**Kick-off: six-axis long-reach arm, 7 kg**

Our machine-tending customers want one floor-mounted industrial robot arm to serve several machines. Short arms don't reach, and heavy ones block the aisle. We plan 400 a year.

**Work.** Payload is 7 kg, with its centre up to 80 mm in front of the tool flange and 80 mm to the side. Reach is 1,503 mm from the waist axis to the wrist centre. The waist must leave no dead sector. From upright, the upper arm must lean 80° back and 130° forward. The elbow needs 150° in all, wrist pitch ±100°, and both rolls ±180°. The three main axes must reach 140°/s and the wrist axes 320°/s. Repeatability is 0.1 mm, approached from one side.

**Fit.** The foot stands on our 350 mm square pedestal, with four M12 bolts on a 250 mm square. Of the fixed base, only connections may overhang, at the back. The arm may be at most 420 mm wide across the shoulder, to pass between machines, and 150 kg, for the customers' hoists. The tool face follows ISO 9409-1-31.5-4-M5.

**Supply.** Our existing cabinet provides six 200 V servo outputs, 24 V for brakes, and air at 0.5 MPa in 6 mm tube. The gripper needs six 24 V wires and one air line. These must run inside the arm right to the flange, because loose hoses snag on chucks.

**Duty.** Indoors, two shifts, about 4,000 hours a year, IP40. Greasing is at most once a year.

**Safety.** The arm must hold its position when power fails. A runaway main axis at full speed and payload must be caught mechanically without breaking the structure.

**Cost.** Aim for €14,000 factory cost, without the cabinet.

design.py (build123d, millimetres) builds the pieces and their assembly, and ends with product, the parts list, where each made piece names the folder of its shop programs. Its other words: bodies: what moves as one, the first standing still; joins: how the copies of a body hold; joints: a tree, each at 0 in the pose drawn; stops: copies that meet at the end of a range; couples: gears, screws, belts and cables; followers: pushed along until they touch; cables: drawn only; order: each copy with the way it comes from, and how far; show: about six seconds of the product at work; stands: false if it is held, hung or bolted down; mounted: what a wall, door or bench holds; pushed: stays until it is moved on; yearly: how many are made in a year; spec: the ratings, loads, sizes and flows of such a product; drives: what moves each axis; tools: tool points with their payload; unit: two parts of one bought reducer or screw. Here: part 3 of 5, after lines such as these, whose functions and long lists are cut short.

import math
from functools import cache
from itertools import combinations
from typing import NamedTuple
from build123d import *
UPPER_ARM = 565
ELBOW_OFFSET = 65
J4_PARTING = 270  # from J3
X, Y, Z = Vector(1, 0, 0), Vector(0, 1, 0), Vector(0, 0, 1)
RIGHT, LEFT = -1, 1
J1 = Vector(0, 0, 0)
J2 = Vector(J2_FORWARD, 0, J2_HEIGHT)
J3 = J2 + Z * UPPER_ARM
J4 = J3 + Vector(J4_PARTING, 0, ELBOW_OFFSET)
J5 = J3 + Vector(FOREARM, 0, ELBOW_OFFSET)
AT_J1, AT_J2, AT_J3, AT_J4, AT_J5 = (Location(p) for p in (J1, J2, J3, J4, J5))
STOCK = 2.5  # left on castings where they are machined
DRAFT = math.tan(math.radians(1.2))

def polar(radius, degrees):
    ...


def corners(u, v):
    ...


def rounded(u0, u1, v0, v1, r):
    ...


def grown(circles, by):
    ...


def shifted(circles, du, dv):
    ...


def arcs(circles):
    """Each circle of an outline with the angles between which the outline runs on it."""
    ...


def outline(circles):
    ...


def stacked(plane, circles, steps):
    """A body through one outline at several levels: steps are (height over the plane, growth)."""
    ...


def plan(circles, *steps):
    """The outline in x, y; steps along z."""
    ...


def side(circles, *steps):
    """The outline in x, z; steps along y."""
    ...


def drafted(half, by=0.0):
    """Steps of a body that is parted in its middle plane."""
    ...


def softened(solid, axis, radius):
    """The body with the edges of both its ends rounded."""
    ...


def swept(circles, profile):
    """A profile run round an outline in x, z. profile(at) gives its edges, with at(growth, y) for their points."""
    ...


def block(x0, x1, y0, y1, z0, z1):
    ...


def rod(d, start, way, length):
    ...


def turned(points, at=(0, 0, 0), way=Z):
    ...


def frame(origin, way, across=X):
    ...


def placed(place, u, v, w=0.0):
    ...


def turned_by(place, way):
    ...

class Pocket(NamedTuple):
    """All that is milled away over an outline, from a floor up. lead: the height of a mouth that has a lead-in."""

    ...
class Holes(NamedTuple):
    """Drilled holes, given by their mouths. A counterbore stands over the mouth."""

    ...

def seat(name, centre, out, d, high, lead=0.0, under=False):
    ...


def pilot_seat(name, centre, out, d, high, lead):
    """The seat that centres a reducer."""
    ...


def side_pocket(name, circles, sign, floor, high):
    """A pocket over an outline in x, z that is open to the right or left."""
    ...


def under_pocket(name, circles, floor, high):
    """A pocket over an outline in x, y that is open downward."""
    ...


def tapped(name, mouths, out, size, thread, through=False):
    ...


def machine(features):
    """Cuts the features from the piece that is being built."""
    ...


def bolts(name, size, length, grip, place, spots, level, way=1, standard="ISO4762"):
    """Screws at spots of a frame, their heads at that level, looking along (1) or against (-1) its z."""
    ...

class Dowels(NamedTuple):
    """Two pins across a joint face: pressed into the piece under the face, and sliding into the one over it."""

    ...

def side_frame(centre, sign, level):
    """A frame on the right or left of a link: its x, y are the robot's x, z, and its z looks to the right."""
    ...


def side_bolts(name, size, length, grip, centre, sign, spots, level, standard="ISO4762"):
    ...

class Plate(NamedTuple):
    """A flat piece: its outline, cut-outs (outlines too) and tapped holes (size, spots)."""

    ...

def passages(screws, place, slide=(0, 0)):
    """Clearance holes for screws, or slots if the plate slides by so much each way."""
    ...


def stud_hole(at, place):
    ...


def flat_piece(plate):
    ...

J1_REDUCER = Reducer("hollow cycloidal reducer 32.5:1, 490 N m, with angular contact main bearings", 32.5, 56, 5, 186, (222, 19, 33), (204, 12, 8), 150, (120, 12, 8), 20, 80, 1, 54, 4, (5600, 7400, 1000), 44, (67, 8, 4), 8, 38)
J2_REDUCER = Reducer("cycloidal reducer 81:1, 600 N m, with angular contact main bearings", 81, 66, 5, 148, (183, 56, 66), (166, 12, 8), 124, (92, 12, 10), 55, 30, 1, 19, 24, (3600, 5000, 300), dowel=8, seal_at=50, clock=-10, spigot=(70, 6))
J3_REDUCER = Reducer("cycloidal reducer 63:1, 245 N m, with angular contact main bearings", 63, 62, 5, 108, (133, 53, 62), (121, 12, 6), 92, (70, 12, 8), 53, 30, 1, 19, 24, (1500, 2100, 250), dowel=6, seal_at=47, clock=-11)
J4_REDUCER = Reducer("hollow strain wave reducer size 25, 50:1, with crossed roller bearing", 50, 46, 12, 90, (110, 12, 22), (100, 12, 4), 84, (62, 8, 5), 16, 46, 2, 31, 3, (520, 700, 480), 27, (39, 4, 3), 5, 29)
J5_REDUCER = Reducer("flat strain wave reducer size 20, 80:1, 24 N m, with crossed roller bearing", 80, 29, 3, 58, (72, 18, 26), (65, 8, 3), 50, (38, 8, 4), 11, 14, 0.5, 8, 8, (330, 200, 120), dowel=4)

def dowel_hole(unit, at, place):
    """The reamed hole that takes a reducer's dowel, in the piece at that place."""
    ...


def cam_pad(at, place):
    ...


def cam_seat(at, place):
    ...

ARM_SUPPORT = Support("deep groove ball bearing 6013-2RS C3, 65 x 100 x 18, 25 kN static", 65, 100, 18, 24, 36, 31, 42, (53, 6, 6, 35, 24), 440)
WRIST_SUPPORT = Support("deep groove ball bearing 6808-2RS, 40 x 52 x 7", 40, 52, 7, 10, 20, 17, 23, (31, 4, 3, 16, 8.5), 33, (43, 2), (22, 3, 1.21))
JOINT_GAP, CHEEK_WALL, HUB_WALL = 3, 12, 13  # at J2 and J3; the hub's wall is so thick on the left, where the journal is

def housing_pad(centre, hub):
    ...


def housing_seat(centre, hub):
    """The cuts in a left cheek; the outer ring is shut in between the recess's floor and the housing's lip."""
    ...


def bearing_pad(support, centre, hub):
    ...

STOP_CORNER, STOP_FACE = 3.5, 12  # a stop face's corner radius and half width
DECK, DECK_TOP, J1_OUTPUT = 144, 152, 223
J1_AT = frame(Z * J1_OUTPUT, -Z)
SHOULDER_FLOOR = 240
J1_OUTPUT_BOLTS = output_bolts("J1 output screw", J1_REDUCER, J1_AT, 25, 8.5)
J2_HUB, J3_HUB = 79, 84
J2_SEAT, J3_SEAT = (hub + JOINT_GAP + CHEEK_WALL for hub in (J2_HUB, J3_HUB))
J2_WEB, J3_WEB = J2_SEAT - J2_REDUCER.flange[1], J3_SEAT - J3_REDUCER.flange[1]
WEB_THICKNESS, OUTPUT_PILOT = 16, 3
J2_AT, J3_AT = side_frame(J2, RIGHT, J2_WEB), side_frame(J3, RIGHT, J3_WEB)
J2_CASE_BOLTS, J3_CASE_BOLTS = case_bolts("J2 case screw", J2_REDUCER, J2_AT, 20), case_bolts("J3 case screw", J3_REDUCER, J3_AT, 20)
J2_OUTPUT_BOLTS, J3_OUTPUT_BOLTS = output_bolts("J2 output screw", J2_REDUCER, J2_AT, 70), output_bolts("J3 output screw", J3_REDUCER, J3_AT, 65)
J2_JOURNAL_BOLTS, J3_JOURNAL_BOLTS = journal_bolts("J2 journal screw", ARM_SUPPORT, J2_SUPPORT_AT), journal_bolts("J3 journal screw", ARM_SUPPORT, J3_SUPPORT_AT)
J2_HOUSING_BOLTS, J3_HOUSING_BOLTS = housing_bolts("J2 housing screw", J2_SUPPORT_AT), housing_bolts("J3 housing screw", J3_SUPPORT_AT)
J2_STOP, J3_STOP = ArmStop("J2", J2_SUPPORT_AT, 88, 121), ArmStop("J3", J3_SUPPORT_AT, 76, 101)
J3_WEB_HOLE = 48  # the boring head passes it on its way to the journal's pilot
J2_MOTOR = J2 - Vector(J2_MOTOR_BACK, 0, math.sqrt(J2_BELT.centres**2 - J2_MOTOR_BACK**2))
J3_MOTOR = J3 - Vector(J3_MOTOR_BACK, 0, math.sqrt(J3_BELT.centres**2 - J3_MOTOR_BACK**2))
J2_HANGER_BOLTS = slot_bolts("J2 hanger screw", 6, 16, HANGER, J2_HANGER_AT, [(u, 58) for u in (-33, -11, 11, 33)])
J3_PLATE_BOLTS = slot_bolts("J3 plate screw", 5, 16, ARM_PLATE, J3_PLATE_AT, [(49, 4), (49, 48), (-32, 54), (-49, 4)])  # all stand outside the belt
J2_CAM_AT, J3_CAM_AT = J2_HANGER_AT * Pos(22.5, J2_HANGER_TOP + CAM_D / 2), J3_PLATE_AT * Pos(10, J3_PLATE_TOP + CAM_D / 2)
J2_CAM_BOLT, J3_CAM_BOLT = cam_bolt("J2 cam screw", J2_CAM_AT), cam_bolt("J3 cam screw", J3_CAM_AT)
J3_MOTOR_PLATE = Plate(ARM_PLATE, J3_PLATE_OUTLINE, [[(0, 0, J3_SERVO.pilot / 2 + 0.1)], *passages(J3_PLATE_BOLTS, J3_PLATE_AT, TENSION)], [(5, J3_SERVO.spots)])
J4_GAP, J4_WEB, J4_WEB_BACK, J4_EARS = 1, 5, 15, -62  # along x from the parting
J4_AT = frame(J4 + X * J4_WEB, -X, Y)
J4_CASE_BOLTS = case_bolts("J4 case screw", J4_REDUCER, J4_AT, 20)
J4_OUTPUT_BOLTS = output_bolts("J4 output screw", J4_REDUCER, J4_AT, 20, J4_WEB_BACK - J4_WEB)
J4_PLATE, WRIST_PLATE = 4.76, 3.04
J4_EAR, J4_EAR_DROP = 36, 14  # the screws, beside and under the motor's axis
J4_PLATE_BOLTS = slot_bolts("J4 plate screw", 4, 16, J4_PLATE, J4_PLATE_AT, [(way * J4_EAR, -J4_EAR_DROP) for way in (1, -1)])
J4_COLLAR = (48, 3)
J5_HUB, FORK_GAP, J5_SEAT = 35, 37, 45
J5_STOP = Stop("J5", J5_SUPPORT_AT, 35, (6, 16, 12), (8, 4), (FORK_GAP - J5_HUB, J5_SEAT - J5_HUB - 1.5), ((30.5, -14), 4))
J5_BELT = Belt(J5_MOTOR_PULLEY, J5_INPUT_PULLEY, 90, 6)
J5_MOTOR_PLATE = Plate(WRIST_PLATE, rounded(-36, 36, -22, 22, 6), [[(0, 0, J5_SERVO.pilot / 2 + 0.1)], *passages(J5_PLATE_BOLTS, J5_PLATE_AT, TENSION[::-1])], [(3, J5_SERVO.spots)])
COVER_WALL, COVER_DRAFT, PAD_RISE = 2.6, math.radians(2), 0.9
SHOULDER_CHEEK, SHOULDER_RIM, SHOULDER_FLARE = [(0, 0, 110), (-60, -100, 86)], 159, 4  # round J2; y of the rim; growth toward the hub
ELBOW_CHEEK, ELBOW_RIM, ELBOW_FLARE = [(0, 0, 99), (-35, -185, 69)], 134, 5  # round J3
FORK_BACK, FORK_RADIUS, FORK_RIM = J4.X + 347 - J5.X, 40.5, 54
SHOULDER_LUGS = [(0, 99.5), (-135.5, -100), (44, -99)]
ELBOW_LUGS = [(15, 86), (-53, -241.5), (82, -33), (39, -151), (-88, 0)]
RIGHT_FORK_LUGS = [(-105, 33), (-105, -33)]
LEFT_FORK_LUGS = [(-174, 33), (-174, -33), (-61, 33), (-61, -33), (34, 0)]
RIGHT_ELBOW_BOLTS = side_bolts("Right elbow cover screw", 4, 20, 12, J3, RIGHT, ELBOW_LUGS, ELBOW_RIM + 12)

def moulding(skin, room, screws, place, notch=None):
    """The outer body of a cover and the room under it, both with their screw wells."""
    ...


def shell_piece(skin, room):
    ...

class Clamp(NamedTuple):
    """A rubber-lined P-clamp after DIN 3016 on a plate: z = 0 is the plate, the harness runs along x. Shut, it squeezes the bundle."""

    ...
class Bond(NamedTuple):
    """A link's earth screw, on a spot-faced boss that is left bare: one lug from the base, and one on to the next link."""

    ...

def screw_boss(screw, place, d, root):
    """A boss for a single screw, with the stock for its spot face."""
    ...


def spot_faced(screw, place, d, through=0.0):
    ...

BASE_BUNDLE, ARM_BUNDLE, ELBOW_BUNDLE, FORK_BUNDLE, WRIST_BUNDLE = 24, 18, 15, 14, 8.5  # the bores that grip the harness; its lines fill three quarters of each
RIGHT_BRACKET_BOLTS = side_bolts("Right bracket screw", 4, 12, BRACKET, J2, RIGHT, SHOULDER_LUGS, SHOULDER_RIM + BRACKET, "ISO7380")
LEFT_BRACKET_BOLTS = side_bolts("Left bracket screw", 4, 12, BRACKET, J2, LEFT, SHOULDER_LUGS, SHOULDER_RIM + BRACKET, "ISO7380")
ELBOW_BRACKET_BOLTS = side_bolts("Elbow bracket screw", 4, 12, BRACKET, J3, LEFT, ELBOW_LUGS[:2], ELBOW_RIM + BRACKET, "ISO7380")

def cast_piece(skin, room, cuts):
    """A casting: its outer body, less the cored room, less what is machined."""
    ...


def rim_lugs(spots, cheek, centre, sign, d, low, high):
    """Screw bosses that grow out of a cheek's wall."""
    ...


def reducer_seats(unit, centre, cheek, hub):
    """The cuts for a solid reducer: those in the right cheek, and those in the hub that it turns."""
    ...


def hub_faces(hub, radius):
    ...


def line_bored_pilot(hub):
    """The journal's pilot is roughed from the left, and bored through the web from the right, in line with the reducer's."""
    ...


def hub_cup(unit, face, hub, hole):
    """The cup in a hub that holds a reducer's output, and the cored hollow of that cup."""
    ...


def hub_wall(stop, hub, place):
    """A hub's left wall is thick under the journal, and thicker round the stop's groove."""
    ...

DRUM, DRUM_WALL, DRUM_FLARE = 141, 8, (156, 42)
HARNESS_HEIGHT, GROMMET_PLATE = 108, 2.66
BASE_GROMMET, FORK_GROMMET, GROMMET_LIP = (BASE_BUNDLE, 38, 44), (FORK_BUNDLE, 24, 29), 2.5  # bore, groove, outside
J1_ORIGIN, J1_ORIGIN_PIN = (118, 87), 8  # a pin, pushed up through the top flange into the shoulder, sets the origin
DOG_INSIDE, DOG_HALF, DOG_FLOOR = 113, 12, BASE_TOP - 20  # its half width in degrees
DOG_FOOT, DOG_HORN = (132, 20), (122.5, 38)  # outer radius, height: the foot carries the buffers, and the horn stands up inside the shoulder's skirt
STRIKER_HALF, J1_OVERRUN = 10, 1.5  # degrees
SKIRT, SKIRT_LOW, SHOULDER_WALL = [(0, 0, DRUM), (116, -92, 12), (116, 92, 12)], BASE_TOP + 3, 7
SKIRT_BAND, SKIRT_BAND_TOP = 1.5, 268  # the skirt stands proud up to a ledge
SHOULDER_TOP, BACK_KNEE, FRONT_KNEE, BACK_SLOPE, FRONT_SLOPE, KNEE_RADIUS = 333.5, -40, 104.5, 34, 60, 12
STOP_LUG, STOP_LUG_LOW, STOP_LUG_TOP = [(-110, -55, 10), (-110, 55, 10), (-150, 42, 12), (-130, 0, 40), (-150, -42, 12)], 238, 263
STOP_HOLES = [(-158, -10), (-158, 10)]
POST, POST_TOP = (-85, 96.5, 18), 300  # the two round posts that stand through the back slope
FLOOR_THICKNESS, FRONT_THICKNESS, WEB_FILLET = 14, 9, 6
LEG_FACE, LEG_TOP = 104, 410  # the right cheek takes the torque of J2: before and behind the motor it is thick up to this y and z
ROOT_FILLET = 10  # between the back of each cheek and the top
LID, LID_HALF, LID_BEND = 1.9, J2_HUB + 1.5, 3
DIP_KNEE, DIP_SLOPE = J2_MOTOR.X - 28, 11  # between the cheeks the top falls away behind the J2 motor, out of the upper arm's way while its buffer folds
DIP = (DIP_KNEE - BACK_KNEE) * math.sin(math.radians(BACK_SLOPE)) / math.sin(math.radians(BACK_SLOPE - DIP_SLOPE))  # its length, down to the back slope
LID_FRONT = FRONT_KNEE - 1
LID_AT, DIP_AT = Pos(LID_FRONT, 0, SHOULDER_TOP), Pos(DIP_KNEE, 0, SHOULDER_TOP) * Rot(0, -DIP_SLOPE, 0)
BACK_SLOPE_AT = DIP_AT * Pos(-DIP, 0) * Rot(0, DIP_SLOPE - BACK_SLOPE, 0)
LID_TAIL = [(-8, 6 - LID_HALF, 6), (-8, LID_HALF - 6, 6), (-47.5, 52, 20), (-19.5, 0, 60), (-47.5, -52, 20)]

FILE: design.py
LID_BACK_BOLTS = bolts("Lid back screw", 4, 8, LID, BACK_SLOPE_AT, [(-55.5, 52), (-55.5, -52)], LID, standard="ISO7380")
LID_TOP_BOLTS = bolts("Lid top screw", 4, 8, LID, DIP_AT, [(u - 61, v) for u, v in corners(19, 73.5)], LID, standard="ISO7380")
LID_OPENING = rounded(-100, 30, -65.5, 65.5, 30)
FRONT_WALL = SKIRT[1][0] + SKIRT[1][2]
MOTOR_WINDOW = rounded(J2_MOTOR.X - 47, J2_MOTOR.X + 47, SHOULDER_FLOOR, SHOULDER_TOP + 1, 12)  # in the right web
HARNESS_WINDOW = (8, 290, 22)  # in the left web
BELT_ROOM = [(0, J2_SEAT), (26, J2_SEAT), (26, 133), (22, 153), (0, 153)]  # radius, y: round the J2 motor's pulley, and before it, where the belt is slid on
BELT_BULGE = [(0, J2_SEAT), (33, J2_SEAT), (33, 133), (27, 154), (21, 158), (0, 158)]  # its wall, under the cheek
STRIKER, STRIKER_ROOT = rounded(-DRUM + 3, 1.5 - DOG_INSIDE, -26, 26, 3), DOG_FLOOR + DOG_HORN[1] + 1.5  # the lug that pushes the J1 dog; its flanks are milled radial
J2_BUNDLE = 12  # the J2 motor's two cables loop back from the J1 tube through a clamp on the floor
J2_CLAMP = Clamp("J2 cable clamp", frame((-90, 14, SHOULDER_FLOOR + 5), Z, -Y), J2_BUNDLE)
SHOULDER_BOND = Bond("Shoulder", "shoulder", frame((78, J2_SEAT + 3, 308), Y, (-62, 0, 42)))  # in the left cheek
LID_SEAL, LID_SEAL_LIP, LID_SEAL_WALL = (J2_MOTOR.X - 46.5, J2_MOTOR.X + 46), 1.8, 0.7  # an edge trim on each side shuts the slit to the cheek, where the lid has no land
J2_CHEEK_CUTS, J2_HUB_CUTS = reducer_seats(J2_REDUCER, J2, J2_SEAT, J2_HUB)


class Leg(NamedTuple):
    """One leg of a bent strip: it runs along -x from its frame to the next knee, where the strip turns down; end: an outline that is added to it."""

    at: Location
    length: float
    bend: float = 0
    end: list = []
    screws: tuple = ()

    setback = property(lambda self: LID_BEND * math.tan(math.radians(self.bend / 2)))


# The lid slides out to the back
SHOULDER_LID = [Leg(LID_AT, LID_FRONT - DIP_KNEE, DIP_SLOPE), Leg(DIP_AT, DIP, BACK_SLOPE - DIP_SLOPE, [], (LID_TOP_BOLTS,)), Leg(BACK_SLOPE_AT, -LID_TAIL[0][0], 0, LID_TAIL, (LID_BACK_BOLTS,))]


def shoulder_roof(less):
    """All that lies under the shoulder's flat top, its two slopes, and the dip between the cheeks."""
    knees = [(knee - way * r * math.tan(math.radians(slope / 2)), SHOULDER_TOP - r, r) for knee, way, slope, r in ((FRONT_KNEE, 1, FRONT_SLOPE, less + 3), (BACK_KNEE, -1, BACK_SLOPE, KNEE_RADIUS))]
    feet = [(u + way * 170 / math.tan(math.radians(slope)), v - 170, r) for (u, v, r), way, slope in zip(knees, (1, -1), (FRONT_SLOPE, BACK_SLOPE))]
    dip = [placed(leg.at, KNEE_RADIUS * math.tan(math.radians(leg.bend / 2)) - leg.length, 0, -KNEE_RADIUS) for leg in SHOULDER_LID[:2]]
    inner = J2_HUB + JOINT_GAP
    middle = side([feet[0], knees[0], *((p.X, p.Z, KNEE_RADIUS) for p in dip), feet[1]], (-inner, -less), (inner, -less))
    return middle.fuse(*(side([feet[0], *knees, feet[1]], (sign * inner, -less), (sign * 150, -less - 2.5)) for sign in (RIGHT, LEFT)))


def root_fillet(sign):
    """It runs out along the cheek's flare, and ends before the skirt's edge."""
    (u, v, r), inner = shifted(SHOULDER_CHEEK, J2.X, J2.Z)[1], J2_HUB + JOINT_GAP
    z = SHOULDER_TOP + ROOT_FILLET - 0.5
    start = Vector(u - math.sqrt((r + SHOULDER_FLARE + ROOT_FILLET - 0.5) ** 2 - (z - v) ** 2), sign * inner, z)
    way = Vector(SHOULDER_FLARE / (SHOULDER_RIM + STOCK - inner), sign, -2.5 / (150 - inner))
    stock = block(start.X, start.X + 2 * ROOT_FILLET, sign * inner, sign * (DRUM - 8), SHOULDER_TOP - 5, z - 2)
    return stock.cut(rod(2 * ROOT_FILLET, start - way * 10, way, DRUM))


@cache
def shoulder_skin():
    cheek, inner = shifted(SHOULDER_CHEEK, J2.X, J2.Z), J2_HUB + JOINT_GAP
    with BuildPart() as skin:
        add(plan(SKIRT, (SKIRT_LOW - 8, SKIRT_BAND), (SKIRT_BAND_TOP, SKIRT_BAND), (SKIRT_BAND_TOP + SKIRT_BAND, 0), (SHOULDER_TOP + 5, 0)))
        add(shoulder_roof(0), mode=Mode.INTERSECT)
        add([rod(2 * POST[2], (POST[0], sign * POST[1], SKIRT_LOW - 8), Z, 110) & side(rounded(-200, 0, 100, POST_TOP - 1, 10), *drafted(DRUM)) for sign in (RIGHT, LEFT)])
        add(side(rounded(-200, 200, SKIRT_LOW - STOCK, 400, 10), *drafted(DRUM + 3)), mode=Mode.INTERSECT)
        add(plan(STOP_LUG, (STOP_LUG_LOW, 0), (STOP_LUG_TOP - 1.5, 0), (STOP_LUG_TOP, -1.5)))
        add([side(cheek, (sign * inner, SHOULDER_FLARE), (sign * (SHOULDER_RIM + STOCK), 0)) for sign in (RIGHT, LEFT)])
        add([turned(BELT_BULGE, J2_MOTOR, -Y), root_fillet(RIGHT), root_fillet(LEFT)])
    return skin.part


@cache
def shoulder_room():
    """The body, both cheeks, and the hollow under the floor.

    Each cheek's plate runs on down to the floor as a web, and the front wall and its solid corners tie the two webs into a box
    """
    cheek, inner, floor = shifted(SHOULDER_CHEEK, J2.X, J2.Z), J2_HUB + JOINT_GAP, J2_SEAT - 2
    motor, top = J2_MOTOR.X, SHOULDER_TOP + 20
    with BuildPart() as room:
        add(softened(plan(rounded(-200, FRONT_WALL - FRONT_THICKNESS, -inner, inner, 12), (SHOULDER_FLOOR, 0), (top, 0)), Axis.Z, WEB_FILLET))
        add([softened(plan(rounded(-200, motor + 40, *sorted((sign * floor, sign * 200)), 8), (SHOULDER_FLOOR, 0), (top, 0)), Axis.Z, WEB_FILLET) for sign in (RIGHT, LEFT)])
        add(softened(plan(grown(SKIRT, -SHOULDER_WALL + 1), (SHOULDER_FLOOR, 0), (top, 0)), Axis.Z, 4), mode=Mode.INTERSECT)
        add(shoulder_roof(SHOULDER_WALL), mode=Mode.INTERSECT)
        add(plan(LID_OPENING, (SHOULDER_FLOOR + 20, 0), (SHOULDER_TOP + 5, 0)))
        add(block(motor - 47, motor + 46.5, -inner, inner, SHOULDER_TOP - 22, SHOULDER_TOP + 5))
        for sign in (RIGHT, LEFT):
            hollow = side(cheek, (sign * floor, -7), (sign * (floor + 4), -3.3), (sign * (SHOULDER_RIM + STOCK + 1), -7))
            pads = [housing_pad(J2, J2_HUB), J2_STOP.pad(AT_J1)]
            if sign == RIGHT:
                pads = [rod(J2_REDUCER.flange[0] + 1, J2 - Y * inner, -Y, CHEEK_WALL + STOCK), block(motor - 46, motor + 46, -inner, -J2_SEAT - STOCK, SHOULDER_TOP, J2_MOTOR.Z + 69), cam_pad(J2_CAM_AT, AT_J1)]
                legs = [side(rounded(*sorted((motor + way * 52, motor + way * 200)), SHOULDER_FLOOR, LEG_TOP, 5), (-inner, 0), (-LEG_FACE, 0)) for way in (1, -1)]
                pads += [leg.cut(rod(J2_REDUCER.flange[0] + 8, J2, -Y, 2 * LEG_FACE)) for leg in legs]
            add(hollow.cut(*pads, *rim_lugs(SHOULDER_LUGS, SHOULDER_CHEEK, J2, sign, 12, inner, SHOULDER_RIM + 5)))
            add(rod(J2_REDUCER.body - 5 if sign == RIGHT else ARM_SUPPORT.shoulder - 5, J2 + Y * sign * (inner - 1), Y * sign, 20))
        add([side(MOTOR_WINDOW, (8 - inner, 0), (-J2_SEAT - 8, 0)), side([HARNESS_WINDOW], (inner - 1, 0), (floor + 1, 0)), turned(BELT_ROOM, J2_MOTOR, -Y)])
        add([screw_boss(J2_CLAMP.screw, AT_J1, 14, 8), screw_boss(SHOULDER_BOND.bolt, AT_J1, 11, 8)], mode=Mode.SUBTRACT)
        low, high = (SKIRT_LOW - 12, 0), (SHOULDER_FLOOR - FLOOR_THICKNESS, 0)
        under = softened(plan([(0, 0, DRUM - SHOULDER_WALL), *((96.5, way * 72, 28) for way in (-1, 1))], low, high), Axis.Z, 4)
        boss = turned([(0, J1_OUTPUT - STOCK), (72, J1_OUTPUT - STOCK), (72, J1_OUTPUT - 5), (82, J1_OUTPUT - 5), (83, J1_OUTPUT), (87, SHOULDER_FLOOR - FLOOR_THICKNESS + 1), (0, SHOULDER_FLOOR - FLOOR_THICKNESS + 1)])
        add(under.cut(boss, plan(STRIKER, low, high), rod(20, (*J1_ORIGIN, low[0]), Z, 40)))
        add(rod(J1_REDUCER.tube - 4, Z * SKIRT_LOW, Z, 40))
    return room.part


def rim_pocket(cheek, centre, sign, rim):
    return side_pocket("cover rim", shifted(grown(cheek, 2), centre.X, centre.Z), sign, rim, STOCK + 1)


SHOULDER_CUTS = [
    under_pocket("skirt edge", grown(SKIRT, 8), SKIRT_LOW, 8),
    *(
        Pocket("striker's flank", Plane(Z * STRIKER_ROOT, polar(1, 180 - way * STRIKER_HALF), -Z), rounded(DOG_INSIDE - 8, DOG_HORN[0] + 2 + STOP_CORNER, *sorted((0, way * 10)), STOP_CORNER), STRIKER_ROOT - SKIRT_LOW + 1)
        for way in (-1, 1)
    ),
    seat("pilot lip", Z * (J1_OUTPUT - OUTPUT_PILOT), -Z, 168, STOCK + 1),
    pilot_seat("J1 output pilot", Z * J1_OUTPUT, -Z, J1_REDUCER.output, OUTPUT_PILOT + 1, lead=OUTPUT_PILOT),
    seat("tube collar", Z * (J1_OUTPUT + 3.2), -Z, 53, 4),
    *(rim_pocket(SHOULDER_CHEEK, J2, sign, SHOULDER_RIM) for sign in (RIGHT, LEFT)),
    *J2_CHEEK_CUTS,
    side_pocket("hanger seat", shifted(rounded(-49, 49, 44, 71, 8.5), J2_MOTOR.X, J2_MOTOR.Z), RIGHT, J2_SEAT, STOCK + 1),
    cam_seat(J2_CAM_AT, AT_J1),
    *housing_seat(J2, J2_HUB),
    *J2_STOP.cheek_cuts(AT_J1),
    *spot_faced(SHOULDER_BOND.bolt, AT_J1, 14),
    *spot_faced(J2_CLAMP.screw, AT_J1, 18),
    Holes("origin pin H7", [Vector(*J1_ORIGIN, SKIRT_LOW)], -Z, J1_ORIGIN_PIN, 12, reamed=True),
    J1_OUTPUT_BOLTS.passing(AT_J1, sunk=SHOULDER_FLOOR - J1_OUTPUT - J1_OUTPUT_BOLTS.grip),
    dowel_hole(J1_REDUCER, J1_AT, AT_J1),
    *(screws.tapped(AT_J1, through=CHEEK_WALL) for screws in (J2_CASE_BOLTS, J2_HANGER_BOLTS, J2_CAM_BOLT, J2_HOUSING_BOLTS)),
    *(screws.tapped(AT_J1) for screws in (RIGHT_BRACKET_BOLTS, LEFT_BRACKET_BOLTS)),
    *(screws.tapped(AT_J1, through=SHOULDER_WALL + 1) for screws in (LID_BACK_BOLTS, LID_TOP_BOLTS)),
    tapped("thread for a range stop", [(u, v, STOP_LUG_TOP) for u, v in STOP_HOLES], Z, 8, STOP_LUG_TOP - STOP_LUG_LOW, through=True),
]


def make_shoulder():
    return cast_piece(shoulder_skin(), shoulder_room(), SHOULDER_CUTS)


def bent_strip(legs, across, low, high, start=0.0):
    """The flats and bends of a strip in the lid's frame. It spans across in y and lies between two levels; it starts so far behind the lid's front."""
    solids = []
    for leg in legs:
        place, end = LID_AT.inverse() * leg.at, leg.setback - leg.length
        flat = block(end, -start, *across, low, high)
        solids.append(place * flat)
        if leg.bend:
            solids.append(place * Solid.revolve(flat.faces().sort_by(Axis.X)[0], leg.bend, Axis((end, 0, -LID_BEND), -Y)))
        start = leg.setback
    return solids


def make_shoulder_lid():
    tail = SHOULDER_LID[-1]
    place = LID_AT.inverse() * tail.at
    with BuildPart() as lid:
        add(bent_strip(SHOULDER_LID, (-LID_HALF, LID_HALF), 0, LID))
        extrude(place * Face(outline(tail.end)), amount=LID, dir=turned_by(place, Z))
        machine([screws.passing(LID_AT) for leg in SHOULDER_LID for screws in leg.screws])
    return lid.part


def make_lid_seal(sign):
    """It follows the lid's right or left edge over the first bend."""
    legs, start = [SHOULDER_LID[0], Leg(DIP_AT, DIP_KNEE - LID_SEAL[0])], LID_FRONT - LID_SEAL[1]
    root, edge, lip = (sign * (LID_HALF + by) for by in (-4, 0, LID_SEAL_LIP))
    with BuildPart() as seal:
        add(bent_strip(legs, (root, lip), -LID_SEAL_WALL, LID + LID_SEAL_WALL, start))
        add(bent_strip(legs, (root, edge), 0, LID, start), mode=Mode.SUBTRACT)
    return seal.part


# ---------------------------------------------------------------- upper arm, built on J2

ARM_SIDE, ARM_HALF, ARM_WALL = [(0, 0, 112), (79, -52, 18.5), (-18, 396, 35.5), (-72, 396, 35.5)], 78.5, 7
LOBE = [(0, 50), (84, 50), (101, 55), (111, 64), (115, 75), (114.8, J2_HUB + STOCK), (0, J2_HUB + STOCK)]  # radius, y
FRONT_FACE = arcs(ARM_SIDE)[1]
FRONT_FACE_AT = frame((FRONT_FACE[0] + polar(FRONT_FACE[2], FRONT_FACE[4])[0], 0, FRONT_FACE[1] + polar(FRONT_FACE[2], FRONT_FACE[4])[1]), (polar(1, FRONT_FACE[4])[0], 0, polar(1, FRONT_FACE[4])[1]), Y)
SCOOP, SCOOP_DEPTH = [(0, 346, 22), *rounded(-50, 50, 376, 520, 40)], 8  # on the front face, from its lower end; it runs out over the top, and takes the elbow's tray
BACK_FLAT, BACK_BLEND = [(-101.5, 70), (-110, 340)], 150  # the back is set in between these places, edges and all, to clear the lid over the J2 motor down to -96 degrees
ARM_TOP = J3 - J2
ARM_PLATE_OUTLINE, SIDE_PLATE = [(46, 130, 10), (17, 286, 10), (-88, 286, 10), (-84, 130, 10)], 1.9
SIDE_PLATE_AT = side_frame(J2, LEFT, ARM_HALF)
SIDE_PLATE_BOLTS = side_bolts("Side plate screw", 4, 10, SIDE_PLATE, J2, LEFT, [(u, v) for u, v, _ in ARM_PLATE_OUTLINE], ARM_HALF, "ISO7380")
ARM_WINDOW = [(28, 154, 14), (8, 262, 14), (-68, 262, 14), (-70, 154, 14)]
ARM_CLAMP = Clamp("Arm clamp", frame(J2 + Vector(-20, ARM_HALF - SIDE_PLATE, 205), -Y, Z), ARM_BUNDLE)
ARM_STUD_AT = ARM_CLAMP.at * Pos(0, ARM_CLAMP.foot)
ARM_SIDE_PLATE = Plate(SIDE_PLATE, ARM_PLATE_OUTLINE, [*passages(SIDE_PLATE_BOLTS, SIDE_PLATE_AT), stud_hole(ARM_STUD_AT, SIDE_PLATE_AT)])
J3_CHEEK_CUTS, J3_HUB_CUTS = reducer_seats(J3_REDUCER, ARM_TOP, J3_SEAT, J3_HUB)
J3_MOTOR_SPOT = (J3_MOTOR.X - J2.X, J3_MOTOR.Z - J2.Z)
ARM_BOND = Bond("Upper arm", "upper arm", frame(J3 + Vector(12, J3_SEAT + 3, -165), Y, -X))  # in the left cheek


def lobe(sign):
    curve = [Vector(r, 0, y) for r, y in LOBE]
    edges = [Edge.make_line(*curve[:2]), Edge.make_spline(curve[1:5], [X, Z]), *(Edge.make_line(a, b) for a, b in zip(curve[4:], curve[5:] + curve[:1]))]
    return Solid.revolve(Plane((0, 0, 0), x_dir=-X, z_dir=Y * sign) * Face(Wire(edges)), 360, Axis.Y)


def scoop(more=0.0):
    return stacked(Plane(FRONT_FACE_AT), SCOOP, [(-SCOOP_DEPTH - more, more / 2), (3, 7 + more)])


def back_relief(more=0.0):
    return side([(u - BACK_BLEND, v, BACK_BLEND) for u, v in BACK_FLAT], (-ARM_HALF - 1, more), (ARM_HALF + 1, more))


@cache
def arm_skin():
    cheek, inner = shifted(ELBOW_CHEEK, 0, UPPER_ARM), J3_HUB + JOINT_GAP
    with BuildPart() as skin:
        add(softened(side(ARM_SIDE, *drafted(ARM_HALF)).cut(back_relief()), Axis.Y, 3))
        add(scoop(), mode=Mode.SUBTRACT)
        for sign in (RIGHT, LEFT):
            add(lobe(sign))
            add(side(cheek, (sign * inner, ELBOW_FLARE), (sign * (ELBOW_RIM + STOCK), 0)))
            add(side(grown(ARM_SIDE, -4), (sign * (ARM_HALF - 5), 0), (sign * (inner + 1), 0)) & side(grown(cheek, ELBOW_FLARE - 1), (0, 0), (sign * ELBOW_RIM, 0)))
        add(J2_STOP.groove(AT_J2)[-1].as_cast(), mode=Mode.SUBTRACT)
    return skin.part


@cache
def arm_room():
    """The box, the hub with its cup, and both cheeks"""
    cheek, inner = shifted(ELBOW_CHEEK, 0, UPPER_ARM), J3_HUB + JOINT_GAP
    cup, cup_hollow = hub_cup(J2_REDUCER, J2_WEB, J2_HUB, J2_REDUCER.spigot[0] - 2 * STOCK)
    with BuildPart() as room:
        add(softened(side(grown(ARM_SIDE, -ARM_WALL), (ARM_WALL - ARM_HALF, 0), (ARM_HALF - ARM_WALL, 0)).cut(back_relief(ARM_WALL)), Axis.Y, 5))
        add([softened(rod(208, Y * sign * 62, Y * sign, 9), Axis.Y, 4) for sign in (RIGHT, LEFT)])
        add([scoop(5), cup, *hub_wall(J2_STOP, J2_HUB, AT_J2)], mode=Mode.SUBTRACT)
        add([rod(10, (u, ARM_HALF, v), -Y, 15) for u, v in SIDE_PLATE_BOLTS.spots(SIDE_PLATE_AT)], mode=Mode.SUBTRACT)
        add(side(grown(ARM_SIDE, -ARM_WALL - 6), (-J3_HUB, 0), (inner, 0)) & side(grown(cheek, -ARM_WALL), (-inner, 0), (inner, 0)))
        add([cup_hollow, rod(ARM_SUPPORT.pilot - 5, Y * 50, Y, 40), side(ARM_WINDOW, (60, 0), (ARM_HALF + 1, 0))])
        for sign in (RIGHT, LEFT):
            floor = J3_SEAT - 2
            hollow = side(cheek, (sign * floor, -6), (sign * (floor + 3), -3), (sign * (ELBOW_RIM + STOCK + 1), -7))
            pads = [housing_pad(ARM_TOP, J3_HUB), J3_STOP.pad(AT_J2), screw_boss(ARM_BOND.bolt, AT_J2, 11, 8)]
            if sign == RIGHT:
                pads = [rod(J3_REDUCER.flange[0] + 1, ARM_TOP - Y * inner, -Y, CHEEK_WALL + STOCK), side(shifted(grown(J3_MOTOR_PLATE.circles, 0.5), *J3_MOTOR_SPOT), (-inner, 0), (-J3_SEAT - STOCK, 0)), cam_pad(J3_CAM_AT, AT_J2)]
            add(hollow.cut(*pads, *rim_lugs(ELBOW_LUGS if sign == RIGHT else ELBOW_LUGS[:2], ELBOW_CHEEK, ARM_TOP, sign, 12, inner, ELBOW_RIM + 5)))
            add(rod(J3_REDUCER.body - 5 if sign == RIGHT else ARM_SUPPORT.shoulder - 5, ARM_TOP + Y * sign * (inner - 1), Y * sign, 20))
            window = rounded(-42, 42, -44, 43, 13) if sign == RIGHT else rounded(-30, 30, -42, 43, 13)  # for the J3 motor; for the harness
            add(side(shifted(window, *J3_MOTOR_SPOT), (sign * 60, 0), (sign * (J3_SEAT + 5), 0)))
    return room.part


ARM_CUTS = [
    *hub_faces(J2_HUB, 115),
    *J2_HUB_CUTS,
    *line_bored_pilot(J2_HUB),
    *(rim_pocket(ELBOW_CHEEK, ARM_TOP, sign, ELBOW_RIM) for sign in (RIGHT, LEFT)),
    *J3_CHEEK_CUTS,
    side_pocket("motor plate seat", shifted(grown(J3_MOTOR_PLATE.circles, 1.5), *J3_MOTOR_SPOT), RIGHT, J3_SEAT, STOCK + 1),
    cam_seat(J3_CAM_AT, AT_J2),
    *housing_seat(ARM_TOP, J3_HUB),
    *spot_faced(ARM_BOND.bolt, AT_J2, 14),
    *J2_STOP.hub_cuts(AT_J2),
    *J3_STOP.cheek_cuts(AT_J2),
    side_pocket("side plate recess", grown(ARM_PLATE_OUTLINE, 0.5), LEFT, ARM_HALF - SIDE_PLATE, SIDE_PLATE + 0.3),
    J2_OUTPUT_BOLTS.tapped(AT_J2, through=WEB_THICKNESS),
    dowel_hole(J2_REDUCER, J2_AT, AT_J2),
    J2_JOURNAL_BOLTS.tapped(AT_J2, through=HUB_WALL),
    SIDE_PLATE_BOLTS.tapped(AT_J2, through=15 - SIDE_PLATE),
    *(screws.tapped(AT_J2, through=CHEEK_WALL) for screws in (J3_CASE_BOLTS, J3_CAM_BOLT, J3_HOUSING_BOLTS)),
    *(screws.tapped(AT_J2) for screws in (J3_PLATE_BOLTS._replace(length=J3_PLATE_BOLTS.length + 1), RIGHT_ELBOW_BOLTS, ELBOW_BRACKET_BOLTS)),
]


def make_upper_arm():
    return cast_piece(arm_skin(), arm_room(), ARM_CUTS)


def make_arm_side_plate():
    return flat_piece(ARM_SIDE_PLATE)


# ---------------------------------------------------------------- elbow block, built on J3

ELBOW_HALF, ELBOW_HALF_HIGH, ELBOW_FULLNESS, ELBOW_WALL = 63, 70, 4, 6
ELBOW_FRONT, ELBOW_HUB = J4_PARTING - J4_GAP, 101
ELBOW_LOW, ELBOW_TOP = ELBOW_OFFSET - ELBOW_HALF_HIGH, ELBOW_OFFSET + ELBOW_HALF_HIGH
ELBOW_SIDE = [(340, ELBOW_LOW + 50, 50), (340, ELBOW_TOP - 50, 50), (8, ELBOW_TOP - 60, 60), (-35, ELBOW_LOW + 50, 50)]
ELBOW_AXIS = Z * ELBOW_OFFSET
J4_SEAT = J4_PARTING + J4_WEB - J4_REDUCER.flange[2]
J4_WALL = 14
BACK_FACE = arcs(ELBOW_SIDE)[2][4]
ELBOW_LID, ELBOW_LID_SUNK = 1.9, 2.2
ELBOW_LID_FRAME = 6.5  # under the lid's seat; hardly thicker than the wall that feeds it
ELBOW_LID_AT = AT_J3 * frame((-13.5 + polar(55 - ELBOW_LID_SUNK, BACK_FACE)[0], 0, 60 + polar(55 - ELBOW_LID_SUNK, BACK_FACE)[1]), (polar(1, BACK_FACE)[0], 0, polar(1, BACK_FACE)[1]), Y)
ELBOW_LID_BOLTS = bolts("Elbow lid screw", 3, 8, ELBOW_LID, ELBOW_LID_AT, corners(25, 23), ELBOW_LID, standard="ISO7380")
LID_SPACER = 20  # it holds the clamp that grips the harness between J3 and J4
LID_CLAMP = Clamp("Elbow lid clamp", ELBOW_LID_AT * Pos(6.5, 0, -LID_SPACER) * Rot(180, 0, 90), ELBOW_BUNDLE)
LID_STUD_AT = LID_CLAMP.at * Pos(0, LID_CLAMP.foot, -LID_SPACER)
ELBOW_LID_PLATE = Plate(ELBOW_LID, rounded(-32, 32, -30, 30, 8), [*passages(ELBOW_LID_BOLTS, ELBOW_LID_AT), stud_hole(LID_STUD_AT, ELBOW_LID_AT)])
ELBOW_LID_PLANE, ELBOW_OPENING = Plane(AT_J3.inverse() * ELBOW_LID_AT), rounded(-20, 20, -18, 18, 8)
TRAY_RIM, TRAY_FLOOR = -8, -40
TRAY_TOP, TRAY_BOTTOM, TRAY_BACK, TRAY_EDGE = rounded(80, 245, -47, 47, 14), rounded(80, 218, -42, 42, 14), 102.5, 11
TRAY_FILLET = 1.5  # inside, round its back wall
TRAY_BLEND = 30  # the hub runs out into the tray's floor with this radius
EAR_BACK, EAR_SEAT, EAR_LOW, EAR_WIDTH = J4_PARTING + J4_EARS - 11, J4_PARTING + J4_EARS, -25, 9
TRAY_OPENING, PLATE_WAY = rounded(106, 236, -36.5, 36.5, 6), rounded(EAR_SEAT - 1.5, 236, -42, 42, 2)
TRAY_BOLTS = bolts("Tray screw", 3, 10, 2.6, AT_J3, [(u + 155, v) for u, v in corners(25, 41)], TRAY_RIM - 2.6, -1)
BAND, BAND_RISE, BAND_LOW = 42, 0.6, ELBOW_OFFSET + 45  # the raised band over the top, behind the parting
EYE_BOSS, EYE_TOP, MARK_PAD = [(-10, 0, 7), (20, 0, 4)], ELBOW_TOP + 1, rounded(ELBOW_FRONT - 21, ELBOW_FRONT + 2, -20, 20, 3)
EYE_BOLT = bolts("Eye boss screw", 6, 10, 0, AT_J3, [EYE_BOSS[0][:2]], EYE_TOP, standard="ISO7380")  # it blanks the thread for a lifting eye
SIDE_BOLT = side_bolts("Elbow side screw", 6, 10, 0, J3, LEFT, [(116, 14)], ELBOW_HALF - 3, "ISO7380")  # low on the left, before the hub; it blanks a thread for the user's cable clip
ELBOW_BOND = Bond("Elbow", "elbow", frame(J3 + Vector(124, 22, ELBOW_TOP - 15), -Z, Y))  # under the roof, over the tray's opening
J4_ORIGIN, J4_ORIGIN_PIN, ORIGIN_LUG = 78, 5, 7  # under the axis: a pin through a lug on each side of the parting sets the origin


def fullness(half, high, power, angle):
    """A point of a full oval: power 2 is an ellipse, 4 nearly square. It leans off the middle plane by the draft."""
    c, s = polar(1, angle)
    r = (abs(c) ** power + abs(s) ** power) ** (-1 / power)
    return half * r * c, high * r * s * (1 - DRAFT * abs(half * r * c) / high)


def elbow_body(less):
    half, high = ELBOW_HALF - less, ELBOW_HALF_HIGH - less
    points = [fullness(half, high, ELBOW_FULLNESS, angle) for angle in range(90, 17, -8)]
    return swept(ELBOW_SIDE, lambda at: [Edge.make_spline([at(z - ELBOW_HALF_HIGH, sign * y) for y, z in points][::sign]) for sign in (RIGHT, LEFT)])


def origin_lug(start, end):
    """From the J4 axis; along x."""
    return side(rounded(start, end, -J4_ORIGIN - ORIGIN_LUG, 8 - ELBOW_HALF_HIGH, 3), *drafted(ORIGIN_LUG))


def ears(start, end, top):
    return [block(start, end, sign * J4_EAR - EAR_WIDTH / 2, sign * J4_EAR + EAR_WIDTH / 2, EAR_LOW, top) for sign in (RIGHT, LEFT)]


def tray_blend():
    drop, half = TRAY_FLOOR - TRAY_BLEND, TRAY_BOTTOM[1][1] + TRAY_BOTTOM[1][2] + 1
    centre = Vector(math.sqrt((ELBOW_HUB + TRAY_BLEND - 1) ** 2 - drop**2), -half, drop)
    hoop = softened(rod(6 * TRAY_BLEND, centre, Y, 2 * half).cut(rod(2 * TRAY_BLEND, centre, Y, 2 * half)), Axis.Y, TRAY_EDGE)
    return hoop & block(60, TRAY_BACK - 2, -half - 1, half + 1, drop + 8, TRAY_RIM)

@cache
def elbow_skin():
    with BuildPart() as skin:
        add(elbow_body(0))
        add(elbow_body(-BAND_RISE) & side(rounded(ELBOW_FRONT - BAND, ELBOW_FRONT + 20, BAND_LOW, ELBOW_TOP + 20, 3), *drafted(70)))
        add(Pos(ELBOW_AXIS) * origin_lug(ELBOW_FRONT - 17, ELBOW_FRONT + 10))
        add(side(rounded(-200, ELBOW_FRONT + STOCK, -200, 200, 10), *drafted(70)), mode=Mode.INTERSECT)
        add(side([(0, 0, ELBOW_HUB)], (-J3_HUB - STOCK, -4), (-70, -1.5), (0, 0), (70, -1.5), (J3_HUB + STOCK, -4)))
        add([plan(TRAY_TOP, (TRAY_RIM - STOCK, 0), (ELBOW_LOW + 20, 1)), tray_blend()])
        add([*ears(EAR_BACK, EAR_SEAT - 1.5, TRAY_RIM), *ears(EAR_BACK, EAR_SEAT + STOCK, TRAY_RIM - STOCK - 1)])
        add(plan(MARK_PAD, (ELBOW_TOP - 4, 0), (ELBOW_TOP + 1 + STOCK, 0)))
        add([plan(EYE_BOSS, (ELBOW_TOP - 9, 0), (EYE_TOP + STOCK, 0)), screw_boss(SIDE_BOLT, AT_J3, 13, 10)])
        for sign in (RIGHT, LEFT):  # the ridge that runs out from the hub along each side
            rib = [Wire.make_polygon([(x, sign * (ELBOW_HALF - 3), 74 - w), (x, sign * (ELBOW_HALF + h), 74), (x, sign * (ELBOW_HALF - 3), 74 + w)]) for x, w, h in ((30, 17, 5), (232, 6, -1))]
            add(Solid.make_loft(rib, ruled=True))
        add(J3_STOP.groove(AT_J3)[-1].as_cast(), mode=Mode.SUBTRACT)
    return skin.part


@cache
def elbow_room():
    """The body with the J4 seat and the roots of the ears, and the hub with its cup"""
    cup, cup_hollow = hub_cup(J3_REDUCER, J3_WEB, J3_HUB, J3_WEB_HOLE)
    with BuildPart() as room:
        add(elbow_body(ELBOW_WALL))
        add(block(-200, J4_SEAT - J4_WALL, -100, 100, -100, 200), mode=Mode.INTERSECT)
        add(softened(rod(2 * (ELBOW_HUB - 8), Y * (8 - J3_HUB), Y, 2 * J3_HUB - 16), Axis.Y, 5))
        add([cup, *hub_wall(J3_STOP, J3_HUB, AT_J3), stacked(ELBOW_LID_PLANE, grown(ELBOW_LID_PLATE.circles, 2), [(-ELBOW_LID_FRAME, 0), (0, 3)])], mode=Mode.SUBTRACT)
        add(plan(TRAY_TOP, (TRAY_RIM, 0), (ELBOW_LOW + 9, 0)) & block(TRAY_BACK, 300, -60, 60, -60, 60), mode=Mode.SUBTRACT)
        add([plan(grown(EYE_BOSS[:1], 1), (ELBOW_TOP - 18, 0), (ELBOW_TOP, 0)), screw_boss(ELBOW_BOND.bolt, AT_J3, 11, 12), screw_boss(SIDE_BOLT, AT_J3, 12, 12)], mode=Mode.SUBTRACT)
        add([cup_hollow, rod(ARM_SUPPORT.pilot - 5, Y * 55, Y, 40)])
        add([rod(J4_REDUCER.body - 5, ELBOW_AXIS + X * (J4_SEAT - J4_WALL - 3), X, 25), rod(J4_REDUCER.flange[0] - 3, ELBOW_AXIS + X * (J4_SEAT + STOCK), X, 22)])
        add([*(plan(way, (TRAY_RIM - STOCK - 1, 0), (ELBOW_LOW + 20, 0)) for way in (TRAY_OPENING, PLATE_WAY)), stacked(ELBOW_LID_PLANE, ELBOW_OPENING, [(-14, 0), (4, 0)])])
        add(ears(EAR_BACK, EAR_SEAT - 1.5, ELBOW_LOW + 9), mode=Mode.SUBTRACT)
    return room.part


ELBOW_CUTS = [
    *hub_faces(J3_HUB, ELBOW_HUB - 3),
    *J3_HUB_CUTS,
    *line_bored_pilot(J3_HUB),
    Pocket("front face", Plane.YZ.offset(ELBOW_FRONT), rounded(-ELBOW_HALF - 3, ELBOW_HALF + 3, ELBOW_LOW - 19, ELBOW_TOP + 7, 10), STOCK + 3),
    seat("J4 flange seat", ELBOW_AXIS + X * J4_SEAT, X, J4_REDUCER.flange[0] + 2, ELBOW_FRONT - J4_SEAT + 1),
    pilot_seat("J4 reducer bore", ELBOW_AXIS + X * (J4_SEAT - J4_WALL - 1), X, J4_REDUCER.body, J4_WALL + 2, lead=J4_WALL + 1),
    *(seat("J4 motor plate seat", (EAR_SEAT, sign * J4_EAR, (EAR_LOW + TRAY_RIM - STOCK - 1) / 2), X, 17.5, STOCK + 1) for sign in (RIGHT, LEFT)),
    under_pocket("tray rim, back", rounded(TRAY_BACK - 1, EAR_BACK - 0.5, -58, 58, 10), TRAY_RIM, STOCK + 1),
    under_pocket("tray rim, front", rounded(EAR_SEAT + STOCK + 0.5, 250, -58, 58, 10), TRAY_RIM, STOCK + 1),
    *(under_pocket("tray rim, side", rounded(EAR_BACK - 12, EAR_SEAT + 14, *sorted((sign * (J4_EAR + 5.5), sign * 60)), 9), TRAY_RIM, STOCK + 1) for sign in (RIGHT, LEFT)),
    Pocket("origin mark pad", Plane.XY.offset(ELBOW_TOP + 1), grown(MARK_PAD, 7), STOCK + 1),
    Pocket("eye boss", Plane.XY.offset(EYE_TOP), grown(EYE_BOSS, 5), STOCK + 1),
    Pocket("lid seat", ELBOW_LID_PLANE, grown(ELBOW_LID_PLATE.circles, 0.5), 4),
    *J3_STOP.hub_cuts(AT_J3),
    Holes("origin pin H7", [Vector(ELBOW_FRONT, 0, ELBOW_OFFSET - J4_ORIGIN)], X, J4_ORIGIN_PIN, 10, reamed=True),
    J3_OUTPUT_BOLTS.tapped(AT_J3, through=WEB_THICKNESS),
    dowel_hole(J3_REDUCER, J3_AT, AT_J3),
    J3_JOURNAL_BOLTS.tapped(AT_J3, through=HUB_WALL),
    J4_CASE_BOLTS.tapped(AT_J3, through=J4_WALL),
    J4_PLATE_BOLTS.tapped(AT_J3, through=EAR_SEAT - EAR_BACK),
    ELBOW_LID_BOLTS.tapped(AT_J3, through=ELBOW_LID_FRAME),
    TRAY_BOLTS.tapped(AT_J3),
    EYE_BOLT.tapped(AT_J3),
    *spot_faced(SIDE_BOLT, AT_J3, 16, through=12),
    *spot_faced(ELBOW_BOND.bolt, AT_J3, 14),
]


def make_elbow():
    return cast_piece(elbow_skin(), elbow_room(), ELBOW_CUTS)


def make_elbow_lid():
    return flat_piece(ELBOW_LID_PLATE)


def tray_form():
    def body(less):
        tub = Solid.make_loft([Plane.XY.offset(z) * outline(grown(circles, -less)) for z, circles in ((TRAY_FLOOR + less, TRAY_BOTTOM), (TRAY_RIM, TRAY_TOP))], ruled=True)
        back = Plane((TRAY_BACK, 0, TRAY_RIM), z_dir=(-1, 0, -math.tan(COVER_DRAFT))).offset(-less)
        tub = tub.fillet(TRAY_EDGE - less, tub.faces().sort_by(Axis.Z)[0].edges()).split(back, Keep.BOTTOM)
        corner = [edge for edge in tub.faces().sort_by(Axis.X)[0].edges() if edge.center().Z < TRAY_RIM - 1]
        return tub.fillet(TRAY_FILLET, corner) if less else tub

    return moulding(body(0), body(COVER_WALL), TRAY_BOLTS, AT_J3, lambda p: Y * math.copysign(1, p.Y))


def make_elbow_tray():
    return shell_piece(*tray_form())


# ---------------------------------------------------------------- forearm, built on the J4 parting

FOREARM_END, FOREARM_WALL = J5.X + FORK_BACK - J4.X, 5
FOREARM_ROWS = [(70, 63, 70, 4), (140, 62.5, 65.5, 3.8), (210, 61, 58, 3.5), (280, 59, 52, 3.3)]  # x, half width, half height, fullness
FOREARM_TIP = (58, 49, 3.2)
FORK_JOINT_AT = frame(J4 + X * FOREARM_END, -X, Y)
FORK_SCREWS = corners(43, 32)  # far enough out for a hexagon key to swing 65 degrees in their pockets; its lever stands 58 out of the skin
FORK_BOLTS = bolts("Fork screw", 5, 30, 19, FORK_JOINT_AT, FORK_SCREWS, 19)
FORK_DOWELS = Dowels(FORK_JOINT_AT, [(47, 0), (-47, 0)], 5, 16)
SCREW_POCKET, POCKET_FLOOR = [(-3.5, -4.5, 3.5), (-3.5, 4.5, 3.5), (-42, 0, 8)], 37  # from the screw's seat; y of the floor
FOREARM_BOSS = (9, -14, 5)  # a small round pad on each side, in front of the parting
FOREARM_MOUTH, FOREARM_WAY = 73, 44


def forearm_body(less, start, end):
    def oval(x, half, high, power):
        points = [fullness(half - less, high - less, power, angle) for angle in range(90, -91, -10)]
        return Wire([Edge.make_spline([(x, sign * y, z) for y, z in points][::sign], parameters=list(range(len(points)))) for sign in (RIGHT, LEFT)])

    return Solid.make_loft([oval(*row) for row in [(start, ELBOW_HALF, ELBOW_HALF_HIGH, ELBOW_FULLNESS), *FOREARM_ROWS, (end, *FOREARM_TIP)]])


@cache
def forearm_skin():
    with BuildPart() as skin:
        add([forearm_body(0, -6, FOREARM_END + 6), origin_lug(-6, J4_GAP + 11)])
        add(side(rounded(J4_GAP - STOCK, FOREARM_END + STOCK, -100, 100, 10), *drafted(70)), mode=Mode.INTERSECT)
        add([side([FOREARM_BOSS], (sign * (ELBOW_HALF - 2), 0.3), (sign * (ELBOW_HALF + 1), 0)) for sign in (RIGHT, LEFT)])
    return skin.part


@cache
def forearm_room():
    """With the boss for the J4 screws, and walls behind the four pockets"""
    with BuildPart() as room:
        add(forearm_body(FOREARM_WALL, J4_WEB_BACK - 2, FOREARM_END - 12))
        add(rod(73, X * 8, X, J4_WEB_BACK + STOCK - 8), mode=Mode.SUBTRACT)
        add([softened(rod(28, (FOREARM_END - 77, y, z), X, 85), Axis.X, 6) for y, z in FORK_SCREWS], mode=Mode.SUBTRACT)
        add([rod(FOREARM_WAY - 5, X * -6, X, 30), rod(FOREARM_MOUTH, X * (FOREARM_END - 15), X, 22)])
    return room.part


FOREARM_CUTS = [
    Pocket("back face", Plane((J4_GAP, 0, 0), x_dir=-Y, z_dir=-X), rounded(-66, 66, -89, 73, 10), STOCK + 3),
    pilot_seat("J4 output pilot", X * J4_WEB, -X, J4_REDUCER.output, J4_WEB - J4_GAP + 1, lead=J4_WEB - J4_GAP),
    seat("tube collar", X * (J4_WEB + J4_COLLAR[1] + 0.2), -X, J4_COLLAR[0] + 1, J4_COLLAR[1] + 1),
    seat("cable way", X * (J4_WEB_BACK + STOCK + 1), -X, FOREARM_WAY, 15),
    seat("screw seats", X * J4_WEB_BACK, X, 75, STOCK + 1.5, under=True),
    Pocket("front face", Plane.YZ.offset(FOREARM_END), rounded(-61, 61, -52, 52, 10), STOCK + 3),
    *(side_pocket("screw pocket", shifted(SCREW_POCKET, FOREARM_END - FORK_BOLTS.grip, z), int(math.copysign(1, y)), POCKET_FLOOR, 26) for y, z in FORK_SCREWS),
    J4_OUTPUT_BOLTS.passing(AT_J4, from_behind=True),
    dowel_hole(J4_REDUCER, J4_AT, AT_J4),
    Holes("origin pin H7", [Vector(J4_GAP, 0, -J4_ORIGIN)], -X, J4_ORIGIN_PIN, 12, reamed=True),
    FORK_BOLTS.passing(AT_J4, from_behind=True),
    FORK_DOWELS.holes(AT_J4, pressed=False),
]


def make_forearm():
    return cast_piece(forearm_skin(), forearm_room(), FOREARM_CUTS)


# ---------------------------------------------------------------- wrist fork, built on the wrist centre

FORK_HALF_HIGH, FORK_CROTCH, FORK_WALL = 45, -70, 4.5
FORK_BLOCK = [(FORK_CROTCH - 21, 5 - FORK_HALF_HIGH, 5), (FORK_CROTCH - 5, -12, 5), (FORK_CROTCH - 5, FORK_HALF_HIGH - 5, 5), (FORK_BACK - 20, FORK_HALF_HIGH - 5, 5), (FORK_BACK - 20, 5 - FORK_HALF_HIGH, 5)]
FORK_CHEEK = [(0, 0, FORK_HALF_HIGH), (FORK_BACK - 20, 0, FORK_HALF_HIGH)]
FORK_CHEEK_STEPS = [(FORK_GAP, 0), (44, -0.7), (50, -2.4), (FORK_RIM, FORK_RADIUS - FORK_HALF_HIGH), (FORK_RIM + 2, FORK_RADIUS - FORK_HALF_HIGH - 0.5)]
FORK_TOP, FORK_PAD, TOP_PLATE = FORK_HALF_HIGH - 2, -53, 1.52
FORK_BOSSES = [(-66, way * (FORK_HALF_HIGH - 3), 5.5) for way in (1, -1)]  # on the upper and lower edge of each cheek
TOP_PLATE_AT, BOTTOM_PLATE_AT = AT_J5 * Pos(0, 0, FORK_TOP), AT_J5 * Pos(0, 0, FORK_PAD - WRIST_PLATE)
TOP_PLATE_BOLTS = bolts("Top plate screw", 3, 6, TOP_PLATE, TOP_PLATE_AT, [(u - 124, v) for u, v in corners(42, 30)], TOP_PLATE, standard="ISO7380")
WRIST_PLUG = (16, 36)  # the wrist's cables part at two connectors under the top plate: one for the J6 motor's power, one for the low voltages
POWER_PLUG_CLAMP = Clamp("Wrist power connector clamp", frame(J5 + Vector(-134, 16, FORK_TOP), -Z, X), WRIST_PLUG[0])
PLUG_CLAMP = Clamp("Wrist connector clamp", frame(J5 + Vector(-120, -16, FORK_TOP), -Z, -X), WRIST_PLUG[0])
PLUG_STUDS = [clamp.at * Pos(0, clamp.foot) for clamp in (PLUG_CLAMP, POWER_PLUG_CLAMP)]
FORK_TOP_PLATE = Plate(TOP_PLATE, rounded(FORK_BACK + 0.5, FORK_CROTCH - 1, -36, 36, 3), [*passages(TOP_PLATE_BOLTS, TOP_PLATE_AT), *(stud_hole(at, TOP_PLATE_AT) for at in PLUG_STUDS)])
FORK_BOND = Bond("Fork", "forearm", frame(J5 + Vector(-58, J5_SEAT - 0.5, -19), Y, Z))  # under the left cover
VALVE_PAD = rounded(FORK_BACK + 1.5, FORK_BACK + 66, -35, 35, 5)
MANIFOLD_X, MANIFOLD = FORK_BACK + 38, (30, 36, 13)
MANIFOLD_PORTS = [(-8, -5.5, 6), (-8, 5.5, 6), (8, 5.5, 4), (8, -5.5, 4)]  # x, y, tube
BOTTOM_PLATE_BOLTS = bolts("Bottom plate screw", 3, 10, WRIST_PLATE, BOTTOM_PLATE_AT, [(u + FORK_BACK + 34, v) for u, v in corners(25, 29)], 0, -1, "ISO7380")
MANIFOLD_AT = BOTTOM_PLATE_AT * Pos(MANIFOLD_X, 0, WRIST_PLATE)
MANIFOLD_BOLTS = bolts("Manifold screw", 3, 16, MANIFOLD[2], MANIFOLD_AT, [(0, 14), (0, -14)], MANIFOLD[2])
FORK_BOTTOM_PLATE = Plate(WRIST_PLATE, VALVE_PAD, passages(BOTTOM_PLATE_BOLTS, BOTTOM_PLATE_AT), [(3, MANIFOLD_BOLTS.spots(BOTTOM_PLATE_AT))])
FORK_TOP_OPENING, FORK_BOTTOM_OPENING, FORK_WAY = rounded(FORK_BACK + 20, FORK_CROTCH - 14, -27.5, 27.5, 12), rounded(MANIFOLD_X - 18, MANIFOLD_X + 18, -22, 22, 4), 56
J5_CHEEK_CUTS, J5_HUB_CUTS = reducer_seats(J5_REDUCER, J1, J5_SEAT, J5_HUB)
J5_MOTOR_X = -J5_BELT.centres
SLEEVE = (3.2, 6, 25)  # two of them hold the fork's harness plate off its back, inside the forearm
FORK_HARNESS_AT = FORK_JOINT_AT * Pos(0, 0, SLEEVE[2])
FORK_HARNESS_BOLTS = bolts("Fork harness screw", 3, 35, SLEEVE[2] + GROMMET_PLATE, FORK_HARNESS_AT, [(0, 32), (0, -32)], GROMMET_PLATE)
FORK_HARNESS_PLATE = Plate(GROMMET_PLATE, [(0, -31.5, 4.2), (1, 0, 16), (0, 31.5, 4.2), (-1, 0, 16)], [[(0, 0, FORK_GROMMET[1] / 2)], *passages(FORK_HARNESS_BOLTS, FORK_HARNESS_AT)])


@cache
def fork_skin():
    with BuildPart() as skin:
        add(side(FORK_BLOCK, (-FORK_GAP, 0), (FORK_GAP, 0)))
        add([side(FORK_CHEEK, *[(sign * y, by) for y, by in FORK_CHEEK_STEPS]) for sign in (RIGHT, LEFT)])
        add([side([boss], (sign * FORK_GAP, 0), (sign * 48, -0.4)) for boss in FORK_BOSSES for sign in (RIGHT, LEFT)])
        add(side(rounded(FORK_BACK - STOCK, 100, -100, 100, 10), *drafted(60)), mode=Mode.INTERSECT)
        add(plan(VALVE_PAD, (FORK_PAD - 2, 0), (3 - FORK_HALF_HIGH, 0)))
    return skin.part


@cache
def fork_room():
    """The block's inside, both cheeks and the windows between them"""
    wall, inset = FORK_BACK + 16, FORK_RADIUS - FORK_HALF_HIGH - 3.8
    with BuildPart() as room:
        add(side([*grown(FORK_BLOCK[:2], -FORK_WALL), (FORK_CROTCH - 8, 35, 3.5), (wall + 3, 35, 3.5), (wall + 3, -37, 3.5)], (-FORK_GAP, 0), (FORK_GAP, 0)))
        for sign in (RIGHT, LEFT):
            hollow = side(grown(FORK_CHEEK, inset), (sign * (J5_SEAT - 1.5), 0), (sign * (FORK_RIM + 3), 0)) & block(wall, 60, -70, 70, -60, 60)
            pads = [bearing_pad(WRIST_SUPPORT, J1, J5_HUB), J5_STOP.boss(AT_J5), rod(11, FORK_BOND.at.position - J5 + Y * 2, -Y, 6)]
            if sign == RIGHT:
                pads = [rod(J5_REDUCER.flange[0] + 4, -Y * FORK_GAP, -Y, J5_SEAT + 2 - FORK_GAP), side(shifted(grown(J5_MOTOR_PLATE.circles, 1.8), J5_MOTOR_X, 0), (-FORK_GAP, 0), (-J5_SEAT - 2, 0))]
            add(hollow.cut(*pads, *rim_lugs(RIGHT_FORK_LUGS if sign == RIGHT else LEFT_FORK_LUGS, FORK_CHEEK, J1, sign, 9, FORK_GAP, FORK_RIM + 5)))
            add(rod(J5_REDUCER.body - 5 if sign == RIGHT else WRIST_SUPPORT.shoulder - 5, Y * sign * (FORK_GAP - 1), Y * sign, 15))
            window = rounded(-22, 22, -21, 21, 4) if sign == RIGHT else rounded(-64, 22, -26, 26, 5)
            add(side(shifted(window, J5_MOTOR_X, 0), (sign * 30, 0), (sign * (J5_SEAT + 4), 0)))
        add([plan(FORK_TOP_OPENING, (30, 0), (FORK_HALF_HIGH + 1, 0)), plan(FORK_BOTTOM_OPENING, (FORK_PAD - 3, 0), (-30, 0)), rod(FORK_WAY, X * (FORK_BACK - 6), X, 26)])
    return room.part
